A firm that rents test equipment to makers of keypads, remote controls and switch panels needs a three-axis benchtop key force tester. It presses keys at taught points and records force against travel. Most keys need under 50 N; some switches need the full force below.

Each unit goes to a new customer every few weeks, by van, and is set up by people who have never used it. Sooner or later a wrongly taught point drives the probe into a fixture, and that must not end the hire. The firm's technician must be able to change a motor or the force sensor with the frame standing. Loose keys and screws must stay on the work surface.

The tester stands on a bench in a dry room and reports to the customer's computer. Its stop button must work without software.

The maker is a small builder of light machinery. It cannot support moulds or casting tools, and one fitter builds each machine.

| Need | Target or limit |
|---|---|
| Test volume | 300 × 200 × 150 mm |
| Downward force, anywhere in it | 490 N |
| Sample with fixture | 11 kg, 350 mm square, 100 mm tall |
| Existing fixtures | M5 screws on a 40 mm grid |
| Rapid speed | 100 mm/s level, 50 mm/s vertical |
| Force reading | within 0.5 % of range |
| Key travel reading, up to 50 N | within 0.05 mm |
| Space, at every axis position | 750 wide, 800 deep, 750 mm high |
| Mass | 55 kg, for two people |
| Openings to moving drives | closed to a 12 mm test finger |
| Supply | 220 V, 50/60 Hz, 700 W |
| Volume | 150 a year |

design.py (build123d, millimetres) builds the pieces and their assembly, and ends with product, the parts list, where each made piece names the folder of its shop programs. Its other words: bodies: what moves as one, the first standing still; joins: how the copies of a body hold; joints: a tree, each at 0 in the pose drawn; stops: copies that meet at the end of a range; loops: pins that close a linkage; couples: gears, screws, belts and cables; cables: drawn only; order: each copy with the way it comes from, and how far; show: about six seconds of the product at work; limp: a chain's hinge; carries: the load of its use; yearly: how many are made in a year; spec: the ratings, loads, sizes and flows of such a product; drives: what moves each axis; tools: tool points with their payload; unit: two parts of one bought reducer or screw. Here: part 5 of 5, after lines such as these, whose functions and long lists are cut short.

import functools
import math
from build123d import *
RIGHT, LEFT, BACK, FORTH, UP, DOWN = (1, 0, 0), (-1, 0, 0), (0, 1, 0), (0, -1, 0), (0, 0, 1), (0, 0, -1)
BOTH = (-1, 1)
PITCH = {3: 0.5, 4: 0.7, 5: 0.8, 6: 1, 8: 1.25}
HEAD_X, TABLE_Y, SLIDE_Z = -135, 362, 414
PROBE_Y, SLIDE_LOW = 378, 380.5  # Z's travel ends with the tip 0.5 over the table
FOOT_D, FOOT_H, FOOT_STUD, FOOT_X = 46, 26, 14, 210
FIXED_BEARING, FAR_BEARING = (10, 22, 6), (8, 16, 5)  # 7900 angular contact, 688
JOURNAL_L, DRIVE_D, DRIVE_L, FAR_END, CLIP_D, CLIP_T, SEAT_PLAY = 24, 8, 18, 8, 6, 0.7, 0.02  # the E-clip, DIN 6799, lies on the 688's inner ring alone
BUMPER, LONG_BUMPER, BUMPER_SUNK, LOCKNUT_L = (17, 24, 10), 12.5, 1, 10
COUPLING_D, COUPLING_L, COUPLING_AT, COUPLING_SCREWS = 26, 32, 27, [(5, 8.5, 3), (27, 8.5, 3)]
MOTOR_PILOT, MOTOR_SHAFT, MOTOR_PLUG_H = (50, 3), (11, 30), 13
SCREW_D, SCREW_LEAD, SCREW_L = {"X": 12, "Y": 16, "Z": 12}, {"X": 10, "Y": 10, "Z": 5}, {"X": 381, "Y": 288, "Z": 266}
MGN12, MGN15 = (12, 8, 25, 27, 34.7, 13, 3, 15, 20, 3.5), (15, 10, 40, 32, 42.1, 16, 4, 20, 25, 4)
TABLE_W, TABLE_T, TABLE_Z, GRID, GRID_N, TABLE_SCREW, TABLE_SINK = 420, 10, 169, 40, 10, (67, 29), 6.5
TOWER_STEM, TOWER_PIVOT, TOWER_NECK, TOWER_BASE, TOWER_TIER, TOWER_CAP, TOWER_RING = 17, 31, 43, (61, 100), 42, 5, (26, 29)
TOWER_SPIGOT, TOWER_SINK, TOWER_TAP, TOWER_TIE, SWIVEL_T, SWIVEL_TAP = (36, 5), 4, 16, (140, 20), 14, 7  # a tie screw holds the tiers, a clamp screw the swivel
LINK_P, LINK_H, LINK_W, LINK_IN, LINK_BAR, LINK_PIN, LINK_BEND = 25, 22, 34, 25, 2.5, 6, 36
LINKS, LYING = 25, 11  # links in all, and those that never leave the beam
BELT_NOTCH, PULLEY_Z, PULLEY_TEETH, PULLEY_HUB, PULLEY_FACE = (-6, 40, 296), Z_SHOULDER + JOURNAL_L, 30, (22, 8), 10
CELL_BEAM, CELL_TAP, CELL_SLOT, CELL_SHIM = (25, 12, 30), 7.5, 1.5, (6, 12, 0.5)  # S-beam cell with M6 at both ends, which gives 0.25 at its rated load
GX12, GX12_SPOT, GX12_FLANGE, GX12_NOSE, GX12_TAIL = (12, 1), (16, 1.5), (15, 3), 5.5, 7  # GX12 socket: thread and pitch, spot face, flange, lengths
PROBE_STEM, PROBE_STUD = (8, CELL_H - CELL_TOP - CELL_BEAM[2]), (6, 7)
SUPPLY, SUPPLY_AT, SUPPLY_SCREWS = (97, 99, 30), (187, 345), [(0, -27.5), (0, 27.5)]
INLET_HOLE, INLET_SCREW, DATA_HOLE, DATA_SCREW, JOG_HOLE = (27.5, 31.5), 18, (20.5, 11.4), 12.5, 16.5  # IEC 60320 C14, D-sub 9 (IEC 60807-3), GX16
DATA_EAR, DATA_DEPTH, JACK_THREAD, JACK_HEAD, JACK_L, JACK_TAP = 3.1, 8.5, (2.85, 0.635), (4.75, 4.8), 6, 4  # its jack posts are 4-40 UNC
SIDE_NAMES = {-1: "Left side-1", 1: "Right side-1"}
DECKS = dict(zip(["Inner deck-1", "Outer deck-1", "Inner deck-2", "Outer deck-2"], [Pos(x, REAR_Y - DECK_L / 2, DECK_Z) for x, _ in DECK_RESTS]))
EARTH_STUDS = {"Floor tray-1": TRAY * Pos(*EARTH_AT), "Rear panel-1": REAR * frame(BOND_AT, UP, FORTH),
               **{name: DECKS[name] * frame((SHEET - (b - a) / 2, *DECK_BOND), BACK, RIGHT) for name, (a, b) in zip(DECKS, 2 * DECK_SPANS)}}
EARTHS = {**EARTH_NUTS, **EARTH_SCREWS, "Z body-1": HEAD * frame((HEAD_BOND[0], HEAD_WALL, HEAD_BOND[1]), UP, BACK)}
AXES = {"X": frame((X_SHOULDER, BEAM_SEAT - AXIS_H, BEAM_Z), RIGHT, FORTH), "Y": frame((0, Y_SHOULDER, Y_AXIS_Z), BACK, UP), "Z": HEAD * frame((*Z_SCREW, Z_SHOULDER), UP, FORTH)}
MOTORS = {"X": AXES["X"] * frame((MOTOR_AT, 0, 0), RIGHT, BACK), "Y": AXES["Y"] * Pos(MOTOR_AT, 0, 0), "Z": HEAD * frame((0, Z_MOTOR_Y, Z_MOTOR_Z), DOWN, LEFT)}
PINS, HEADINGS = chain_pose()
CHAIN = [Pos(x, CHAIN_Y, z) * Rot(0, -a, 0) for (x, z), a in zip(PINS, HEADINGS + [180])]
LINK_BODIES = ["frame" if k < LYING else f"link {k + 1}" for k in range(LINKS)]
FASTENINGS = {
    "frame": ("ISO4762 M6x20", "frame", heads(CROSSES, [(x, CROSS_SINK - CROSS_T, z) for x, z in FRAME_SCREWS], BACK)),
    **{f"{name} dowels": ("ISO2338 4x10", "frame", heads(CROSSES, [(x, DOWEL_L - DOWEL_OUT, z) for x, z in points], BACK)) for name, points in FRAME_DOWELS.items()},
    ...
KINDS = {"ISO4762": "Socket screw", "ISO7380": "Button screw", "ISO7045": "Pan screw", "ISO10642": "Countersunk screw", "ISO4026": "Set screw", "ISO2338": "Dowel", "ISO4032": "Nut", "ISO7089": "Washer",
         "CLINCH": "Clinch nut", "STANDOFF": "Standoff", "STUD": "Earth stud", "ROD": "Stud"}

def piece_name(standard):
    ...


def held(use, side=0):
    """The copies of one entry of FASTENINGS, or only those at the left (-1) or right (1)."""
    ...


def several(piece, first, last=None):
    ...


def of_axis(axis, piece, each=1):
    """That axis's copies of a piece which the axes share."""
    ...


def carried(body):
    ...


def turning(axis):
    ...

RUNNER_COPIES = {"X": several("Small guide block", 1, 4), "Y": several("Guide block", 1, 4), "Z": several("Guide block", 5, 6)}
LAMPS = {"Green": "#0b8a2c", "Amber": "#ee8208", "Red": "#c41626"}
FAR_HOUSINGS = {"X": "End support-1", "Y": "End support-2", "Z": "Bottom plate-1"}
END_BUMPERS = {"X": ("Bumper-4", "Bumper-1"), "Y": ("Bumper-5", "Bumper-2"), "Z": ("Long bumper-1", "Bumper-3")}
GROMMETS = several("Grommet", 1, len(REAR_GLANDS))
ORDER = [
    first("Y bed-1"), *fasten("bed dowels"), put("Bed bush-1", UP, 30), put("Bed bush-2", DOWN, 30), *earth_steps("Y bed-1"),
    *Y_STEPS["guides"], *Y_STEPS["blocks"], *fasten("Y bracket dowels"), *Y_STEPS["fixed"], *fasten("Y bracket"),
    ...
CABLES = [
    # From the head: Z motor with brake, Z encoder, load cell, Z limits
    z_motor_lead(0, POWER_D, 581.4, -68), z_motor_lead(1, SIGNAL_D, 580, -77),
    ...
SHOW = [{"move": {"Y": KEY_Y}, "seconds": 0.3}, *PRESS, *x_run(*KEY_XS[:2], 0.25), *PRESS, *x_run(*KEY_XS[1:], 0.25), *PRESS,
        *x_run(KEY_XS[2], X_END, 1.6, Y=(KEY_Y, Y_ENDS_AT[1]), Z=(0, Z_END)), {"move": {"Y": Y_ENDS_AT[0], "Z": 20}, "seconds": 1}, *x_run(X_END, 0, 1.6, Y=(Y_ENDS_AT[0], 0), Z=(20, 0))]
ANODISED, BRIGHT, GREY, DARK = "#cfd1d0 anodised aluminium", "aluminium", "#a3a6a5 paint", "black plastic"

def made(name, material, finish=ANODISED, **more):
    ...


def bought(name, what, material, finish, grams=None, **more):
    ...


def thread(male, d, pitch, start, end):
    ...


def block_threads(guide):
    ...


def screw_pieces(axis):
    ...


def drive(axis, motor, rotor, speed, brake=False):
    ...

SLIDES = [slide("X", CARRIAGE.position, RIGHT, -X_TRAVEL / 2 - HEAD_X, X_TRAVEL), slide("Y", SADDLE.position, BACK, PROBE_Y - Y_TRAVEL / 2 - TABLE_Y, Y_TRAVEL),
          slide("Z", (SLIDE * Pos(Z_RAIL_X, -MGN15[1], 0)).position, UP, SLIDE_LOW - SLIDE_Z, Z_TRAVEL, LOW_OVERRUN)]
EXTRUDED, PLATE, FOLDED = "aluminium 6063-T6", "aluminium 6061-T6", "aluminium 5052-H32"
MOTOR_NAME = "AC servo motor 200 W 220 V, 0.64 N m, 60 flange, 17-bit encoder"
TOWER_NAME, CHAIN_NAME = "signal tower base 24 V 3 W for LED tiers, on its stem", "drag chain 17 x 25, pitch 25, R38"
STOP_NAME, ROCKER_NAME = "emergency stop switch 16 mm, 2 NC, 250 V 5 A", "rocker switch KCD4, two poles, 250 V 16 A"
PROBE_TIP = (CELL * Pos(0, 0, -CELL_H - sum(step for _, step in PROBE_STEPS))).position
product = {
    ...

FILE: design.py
    "pieces": {name: piece for entry in [
        *(made(name, EXTRUDED) for name in ("Fascia", "Left side", "Right side", "Y bed", "Y cover", "Left column", "Right column", "Beam", "X cover", "Z body", "Z cover")),
        *(made(name, PLATE) for name in ("Top plate", "Bottom plate", "Z carriage", "Slide plate", "Cell bracket", "Cell cap", "Cell case", "X arm")),
        *(made(name, PLATE, "anodised aluminium") for name in ("Cross member", "Saddle", "Nut housing", "Cover post", "Table", "Long rim", "Short rim", "X carriage", "Z bearing block", "Motor plate", "Motor bracket", "End support", "Bearing cap")),
        *(made(name, FOLDED) for name in ("Fascia cap", "Y end plate", "Column cap", "Motor box", "Box cover", "Chain shelf", "Chain hanger")),
        *(made(name, "steel DC01", GREY) for name in ("Inner deck", "Outer deck", "Rear panel")),
        made("Clamp", "aluminium 7075-T6", "anodised aluminium"),
        made("Floor tray", "galvanised steel DX51D", "zinc steel"),
        made("Flag", "steel DC01", "zinc steel"),
        made("Probe", "steel C45", "blackened steel", threads=[thread(True, PROBE_STUD[0], PITCH[6], (0, 0, PROBE_STEM[1] + 2), (0, 0, PROBE_STEM[1] + PROBE_STUD[1]))]),
        made("Motion board", "FR4", "green plastic"), made("Measuring board", "FR4", "green plastic"),
        *(screw_pieces(axis) for axis in AXES),
        bought("Small guide block", "linear guide block MGN12C, recirculating balls", "steel", "steel", 34, threads=block_threads(MGN12)),
        bought("Guide block", "linear guide block MGN15C, recirculating balls", "steel", "steel", 59, threads=block_threads(MGN15)),
        bought("Motor", MOTOR_NAME, "aluminium", DARK, 600), bought("Motor rotor", MOTOR_NAME, "steel", "steel", 150),
        bought("Brake motor", MOTOR_NAME + ", 24 V spring brake", "aluminium", DARK, 930), bought("Brake motor rotor", MOTOR_NAME + ", 24 V spring brake", "steel", "steel", 170),
        bought("Coupling", "clamping disc coupling 26 x 32, bores 8 and 11, 2 N m", "aluminium", BRIGHT, 36, threads=[thread(False, 3, PITCH[3], (x, y, -0.5), (x, y, -9)) for x, y, _ in COUPLING_SCREWS]),
        *(bought(f"Fixed bearing {ring} ring", "angular contact ball bearing 7900, 10 x 22 x 6, sealed, matched back to back", "steel", "steel", grams) for ring, grams in (("outer", 6), ("inner", 3))),
        *({f"Floating bearing {ring} ring": {"bought": "BEARING 688"}} for ring in ("outer", "inner")),
        {"Circlip": {"bought": "DIN6799 6"}},
        bought("Locknut", "self-locking collar nut M10x1", "steel", "blackened steel", threads=[thread(False, FIXED_BEARING[0], 1, (0, 0, 0), (LOCKNUT_L, 0, 0))]),
        bought("Shim", "shim ring DIN 988 16 x 22, 0.5 to 0.8 as measured", "steel", "steel"),
        *(bought(name, f"urethane ring bumper 24 x 17 x {length}, self-adhesive", "TPU", "#c8a040 plastic") for name, length in (("Bumper", BUMPER[2]), ("Long bumper", LONG_BUMPER))),
        *(bought(f"{name} pulley", f"timing pulley HTD 3M, 30 teeth, bore {bore}, {flanges}", "aluminium", BRIGHT, threads=[thread(False, 4, PITCH[4], (0, -PULLEY_HUB[0] / 2, PULLEY_HUB[1] / 2), (0, -bore / 2, PULLEY_HUB[1] / 2))])
          for name, bore, flanges in (("Screw", DRIVE_D, "one flange"), ("Motor", MOTOR_SHAFT[0], "two flanges"))),
        bought("Belt", "timing belt HTD 237-3M-9", "rubber", "black rubber"),
        bought("Limit switch", "slotted photoelectric sensor 24 V, NPN, on while lit, with lead", "PBT-GF30", DARK, 3),
        # Keys are tested with the 5 kgf cell; for heavier work the 20 and 50 kgf cells of the same outline take its place.
        bought("Load cell", "S-beam strain gauge load cell 5 kgf, 0.03 %, safe to 150 %, 2 mV/V, 350 ohm", "aluminium", BRIGHT, 25,
               threads=[thread(False, PROBE_STUD[0], PITCH[6], (0, 0, z), (0, 0, z + depth)) for z, depth in ((0, -CELL_TAP), (-CELL_BEAM[2], CELL_TAP))]),
        bought("Cell shim", "shim ring DIN 988 6 x 12, 0.3 to 0.7 as measured", "steel", "steel"),
        bought("Cell socket", "circular socket GX12, 5 poles, keyed", "zinc", "chrome", 6,
               threads=[thread(True, *GX12, (x, 0, 0), (x + length, 0, 0)) for x, length in ((0, -GX12_TAIL), (GX12_FLANGE[1], GX12_NOSE))]),
        bought("Cell plug", "circular plug GX12, 5 poles, keyed", "zinc", "#6a665c paint", 14, threads=[thread(False, *GX12, (0, 0, 0), (GX12_NOSE, 0, 0))]),
        bought("Bed bush", "rubber edge bush 42 x 12", "rubber", "black rubber"), bought("Column bush", "rubber edge bush 42 x 15", "rubber", "black rubber"),
        bought("Edge strip", "self-adhesive rubber edge strip 6 x 1", "rubber", "black rubber"),
        bought("Cable bush", "rubber cable bush 8 x 10 x 6", "rubber", "black rubber"), bought("Edge bush", "rubber edge bush 26 x 15", "rubber", "black rubber"),
        bought("Side bush", "rubber edge bush 40 x 32", "rubber", "black rubber"), bought("Cable clip", "self-adhesive cable clip 20 x 20", "PA6", "white plastic"),
        bought("Cable tie", "cable tie 3.6 x 100", "PA6", DARK), bought("Serrated washer", "serrated lock washer DIN 6798 A 4.3", "spring steel", "zinc steel"),
        bought("Grommet", "split rubber grommet 6 x 9 x 1.5", "rubber", "black rubber"), bought("Cord grip", "split strain relief bush for a 4.5 cable, hole 9 x 1.5", "rubber", "black rubber"),
        *(bought(name, CHAIN_NAME, "PA6-GF30", DARK) for name in ("Chain link", "Fixed chain end", "Moving chain end")),
        # The tower is sold as one unit with its LEDs and brass thread inserts inside; its swivel is clamped upright and has no joint
        bought("Tower foot", "swivel wall foot for a signal tower", "PC", "#aaa997 plastic", 45),
        bought("Tower stem", TOWER_NAME, "PC", "#aaa997 plastic", 55,
               threads=[thread(False, 5, PITCH[5], (0, 0, 0), (0, -SWIVEL_TAP, 0)), thread(False, 3, PITCH[3], (0, 0, TOWER_BASE[1] - TOWER_SPIGOT[1] - 0.5), (0, 0, TOWER_BASE[1] - TOWER_TAP))]),
        *(bought(f"{name} lamp", f"signal tower tier, {name.lower()}, with through contacts", "PC", f"{colour} plastic", 30) for name, colour in LAMPS.items()),
        bought("Tie screw", "signal tower tie screw M3 x 140", "steel", "zinc steel", threads=[thread(True, 3, PITCH[3], (0, 0, TOWER_TIE[1] - TOWER_TIE[0]), (0, 0, -TOWER_TIE[0]))]),
        bought("Foot", "rubber machine foot 46 x 26 with M8 steel stud", "rubber", "black rubber", 45, threads=[thread(True, 8, PITCH[8], (0, 0, FOOT_H), (0, 0, FOOT_H + FOOT_STUD))]),
        bought("Button", "stainless push button switch 19 mm, 1 NO, 24 V 2 A", "stainless steel", "stainless steel", 20, threads=[thread(True, 19, 1, (0, 0, 0), (0, 0, -18))]),
        *(bought(name, f"panel nut M{d}x1", "brass", "chrome", threads=[thread(False, d, 1, (0, 0, 0), (0, 0, -3))]) for name, d in (("Button nut", 19), ("Panel nut", 16))),
        bought("Stop switch", STOP_NAME, "PC", "#e0a800 plastic", 14, threads=[thread(True, 16, 1, (0, 0, 0), (0, 0, -16))]), bought("Stop knob", STOP_NAME, "PC", "#b01822 plastic", 5),
        bought("Stop disc", "yellow legend disc 38 x 16", "PVC", "#e8d400 plastic"),
        bought("Mains switch", ROCKER_NAME, "PA6 V0", DARK, 11), bought("Rocker", ROCKER_NAME, "PC V0", "#b81410 plastic", 2),
        bought("Mains inlet", "IEC 60320 C14 inlet 250 V 10 A with fuse 6.3 A", "PA6 V0", DARK, 18),
        bought("Data socket", "D-sub socket, 9 poles, with 4-40 UNC bushes", "steel", "zinc steel", 7, threads=[thread(False, *JACK_THREAD, (s * DATA_SCREW, 0, 0), (s * DATA_SCREW, 0, -JACK_TAP)) for s in BOTH]),
        bought("Jack post", "hexagon jack post 4-40 UNC x 6", "brass", "chrome",
               threads=[thread(True, *JACK_THREAD, (0, 0, 0), (0, 0, -JACK_L)), thread(False, *JACK_THREAD, (0, 0, JACK_HEAD[1]), (0, 0, JACK_HEAD[1] - JACK_TAP))]),
        bought("Jog socket", "circular socket GX16, 8 poles, keyed", "zinc", "chrome", 12, threads=[thread(True, 16, 1, (0, 0, 0), (0, 0, -10))]),
        bought("Fan", "fan 60 x 15, 24 V 2 W", "PBT-GF30", DARK, 35),
        bought("Servo drive", "AC servo drive 220 V 200 W, 1.6 A, 4.8 A peak, 5 V step, direction and enable inputs, safe torque off, brake output, RS-422 encoder output", "aluminium", "#30343a plastic", 800),
        bought("Power supply", "enclosed power supply 220 V to 24 V 3.2 A 75 W", "aluminium", BRIGHT, 250, threads=[thread(False, 3, PITCH[3], (x, y, 0), (x, y, 6)) for x, y in SUPPLY_SCREWS]),
        bought("Contactor", "contactor 250 V 9 A with mirror contact, coil 24 V 3 W", "PA6 V0", "#d8d8d2 plastic", 225),
        bought("Terminal strip", "covered terminal strip, 6 ways, 250 V 15 A", "PA6 V0", DARK, 45),
        bought("Mains filter", "mains filter 250 V 6 A", "steel", "zinc steel", 110),
        bought("Earth bar", "earth terminal bar, 14 ways", "brass", "brass"),
        bought("Earth lug", "crimp ring terminal M4", "copper", "zinc steel"),
        bought("Keypad", "silicone keypad, the sample under test", "silicone", "#3c3e3c plastic", 45, prop=True),
        *({piece_name(standard): {"bought": standard, **({"finish": "stainless steel"} if KINDS[standard.split()[0]].endswith("screw") else {})}} for standard, _, _ in FASTENINGS.values()),
    ] for name, piece in entry.items()},
    "bodies": {
        "frame": ["Y bed-1"],
        "table": ["Saddle-1", "Nut housing-1", "Y ball nut-1", "Flag-2", "Table-1", *several("Long rim", 1, 2), *several("Short rim", 1, 2), *several("Clamp", 1, 2), "Keypad-1", *RUNNER_COPIES["Y"], *carried("table")],
        "head": ["X carriage-1", *several("X arm", 1, 2), "X ball nut-1", "Flag-1", *RUNNER_COPIES["X"], "Z body-1", "Top plate-1", "Bottom plate-1", "Z cover-1", "Z rail-1", "Z bearing block-1", "Bearing cap-3",
                 *of_axis("Z", "Fixed bearing outer ring", 2), "Floating bearing outer ring-3", "Shim-3", *END_BUMPERS["Z"], *of_axis("Z", "Limit switch", 2), "Motor plate-1", "Brake motor-1", "Belt-1", "Motor box-1", "Box cover-1", "Cord grip-1",
                 *GROMMETS, f"Serrated washer-{len(EARTHS)}", f"Earth lug-{len(EARTHS)}", *of_axis("Z", "Cable bush", 2), "Cable tie-2", "Chain hanger-1", "Moving chain end-1", *carried("head")],
        "slide": ["Z carriage-1", "Z ball nut-1", "Flag-3", *RUNNER_COPIES["Z"], "Slide plate-1", "Cell bracket-1", "Cell cap-1", "Cell case-1", "Cell shim-1", "Load cell-1", "Cell socket-1", "Cell plug-1", "Probe-1", *carried("slide")],
        **{f"{a} screw": [*turning(a), *of_axis(a, "Coupling"), *of_axis(a, "Motor rotor"), *carried(f"{a} screw")] for a in "XY"},
        "Z screw": [*turning("Z"), "Screw pulley-1", *carried("Z screw")],
        "Z rotor": ["Brake motor rotor-1", "Motor pulley-1", *carried("Z rotor")],
        **{LINK_BODIES[k]: [f"Chain link-{k + 1}"] for k in range(LYING, LINKS)}},
    "joins": [
        *([name, sheet, "press"] for use, sheet in (("tray nuts", "Floor tray-1"), ("board posts", "Floor tray-1"), ("inlet nuts", "Rear panel-1"), ("shelf nuts", "Chain shelf-1"), ("box nuts", "Motor box-1"),
                                                    ("hanger nuts", "Chain hanger-1"), ("X bracket dowels", "Beam-1"), ("Y bracket dowels", "Y bed-1"), ("Z block dowel", "Z body-1"), ("bed dowels", "Y bed-1"),
                                                    ("beam dowels", "Beam-1"), ("arm dowels", "X carriage-1"), ("head dowels", "X arm-1"), ("deck pins", "Cross member-1"), ("deck rests", "Cross member-2"),
                                                    *((f"{sheet} stud", sheet) for sheet in EARTH_STUDS)) for name in held(use)),
        *([name, list(DECKS)[k // 2], "press"] for k, name in enumerate(held("deck nuts"))),
        *([name, side, "press"] for s, side in SIDE_NAMES.items() for use in ("side dowels", "column dowels") for name in held(use, s)),
        *([bumper, seat_of, "glue"] for a in AXES for bumper, seat_of in zip(END_BUMPERS[a], (FAR_HOUSINGS[a], *of_axis(a, "Bearing cap")))), *([clip, "Right side-1", "glue"] for clip in several("Cable clip", 1, 2)),
        *([*of_axis(a, "Coupling"), shaft, "clamp"] for a in "XY" for shaft in (f"{a} ball screw-1", *of_axis(a, "Motor rotor"))),
        *([*of_axis(a, "Circlip"), f"{a} ball screw-1", "snap"] for a in AXES),
        *([bush, wall, "press"] for a, wall in zip(AXES, ("Beam-1", "Y bed-1", "Z body-1")) for bush in of_axis(a, "Cable bush", 2)), ["Edge bush-1", "Beam-1", "press"],
        ["Side bush-1", "Left side-1", "press"], ["Side bush-2", "Right side-1", "press"], ["Column bush-1", "Left column-1", "press"], ["Edge strip-1", "Right column-1", "glue"],
        *([bush, "Y bed-1", "press"] for bush in several("Bed bush", 1, 2)),
        *([grommet, "Motor box-1", "snap"] for grommet in ["Cord grip-1", *GROMMETS]), ["Cable tie-1", "Fixed chain end-1", "tie"], ["Cable tie-2", "Moving chain end-1", "tie"],
        ["Mains switch-1", "Fascia-1", "snap"], ["Keypad-1", "Table-1", "rests"]],
    "joints": [
        *(joint for pair in SLIDES for joint in pair),
        {"name": "Z rotor", "type": "hinge", "on": "head", "moves": "Z rotor", "at": list(MOTORS["Z"].position), "axis": list(UP)},
        *({"name": f"chain {k + 1}", "type": "hinge", "on": LINK_BODIES[k - 1], "moves": LINK_BODIES[k], "at": list(CHAIN[k].position), "axis": list(FORTH),
           "range": [HEADINGS[k - 1] - HEADINGS[k], HEADINGS[k - 1] - HEADINGS[k] + LINK_BEND], "limp": True} for k in range(LYING, LINKS))],
    "stops": [{"joint": a, "at": at, "between": [END_BUMPERS[a][end], "Z carriage-1" if (a, end) == ("Z", 1) else f"{a} ball nut-1"]}
              for a, (joint, _) in zip(AXES, SLIDES) for end, at in enumerate(joint["range"])],
    "loops": [{"between": [LINK_BODIES[-1], "head"], "at": list(CHAIN[-1].position), "axis": list(BACK)}],
    "couples": [
        *({"follows": f"{a} screw", "drive": a, "ratio": -360 / SCREW_LEAD[a], "between": [f"{a} ball screw-1", f"{a} ball nut-1"], "unit": True} for a in AXES),
        {"follows": "Z rotor", "drive": "Z screw", "between": ["Motor pulley-1", "Screw pulley-1"], "belt": "Belt-1"}],
    # Peak is what motor and screw can give; the Z drive's torque limit is set to 600 N. At 120 % of the cell's range the probe's collar
    # lands on the cell's case, which takes the rest of that force, of the peak or of the rotor's blow past the cell into the bracket.
    "drives": [drive("X", "Motor-1", "Motor rotor-1", 100), drive("Y", "Motor-2", "Motor rotor-2", 100), drive("Z", "Brake motor-1", "Brake motor rotor-1", 50, True)],
    # The probe carries nothing: its 50 kg are the 490 N that it presses down with
    "tools": [{"on": "Probe-1", "at": list(PROBE_TIP), "payload_kg": 50}, {"on": "Table-1", "at": [0, TABLE_Y, TABLE_Z + TABLE_T], "payload_kg": 11}],
    "carries": [{"on": ["Table-1"], "newtons": 490}],
    # Rails: 220 V AC, 6.3 A from the fused inlet through the filter and the rocker to the terminal strip, and on to the supply and, through the contactor, to the three drives (4.8 A peak each);
    #   24 V, 3.2 A from the supply to the motion board, fused there at 1.5 A (0.9 A drawn); it makes 5 V, 0.5 A and 3.3 V, 0.3 A for itself and the measuring board.
    # Earth: from the inlet to the tray's stud, under a nut of its own, and on to the earth bar. From there a lead each to the four decks, rear panel, fascia, both sides, Y bed, beam, Z body and strip,
    #   on bare metal under a serrated washer; cross members, columns and motor box are screwed to these on masked faces; supply, drives and motors by a core of their cables.
    # X, Y and Z motors and encoders: each on its own drive, by a shielded power and a shielded encoder cable. The Z brake: two cores of the Z power cable, from the Z drive's brake output.
    # Drives: step, direction, enable, alarm and safe torque off from the motion board, by a control cable each. Six limit switches, three buttons, jog socket: inputs of the motion board, by their leads.
    # Stop button: one closed contact feeds a self-holding, force-guided relay, the contactor's coil and the gate of the step and enable lines; the other, with the relay's second contact, feeds the
    #   drives' safe torque off and the brake. Only the reset button pulls the relay in again, and only while the contactor's mirror contact shows it open. No processor takes part.
    # Contactor coil, tower and fan: outputs of the motion board. Each cable is drawn as one sheath, without its cores and plugs
    # Plugs on the motion board: pitch 5.08 for the stop button, 3.96 for the contactor, 2.5 for all others, so that neither of the two can be mistaken
    # Load cell: the measuring board's converter, by a shielded cable, with the earth lead between it and the motor's in the chain. Travel: the Z drive's encoder output, counted on the measuring board
    #   and latched with each force sample; the frame's give, mapped over the table on a gauge block, is taken off. The computer: the data socket, from the measuring board.
    "cables": CABLES,
    "order": ORDER,
    "show": SHOW,
    "spec": {
        "grams": 47000,
        "volts": 220, "watts": 700,
        "loads": [{"on": "Probe-1", "newtons": 490, "way": list(UP), "at": list(PROBE_TIP)}, {"on": "Table-1", "newtons": 490, "way": list(DOWN), "at": [PROBE_TIP.X, PROBE_Y, TABLE_Z + TABLE_T]}]},
}
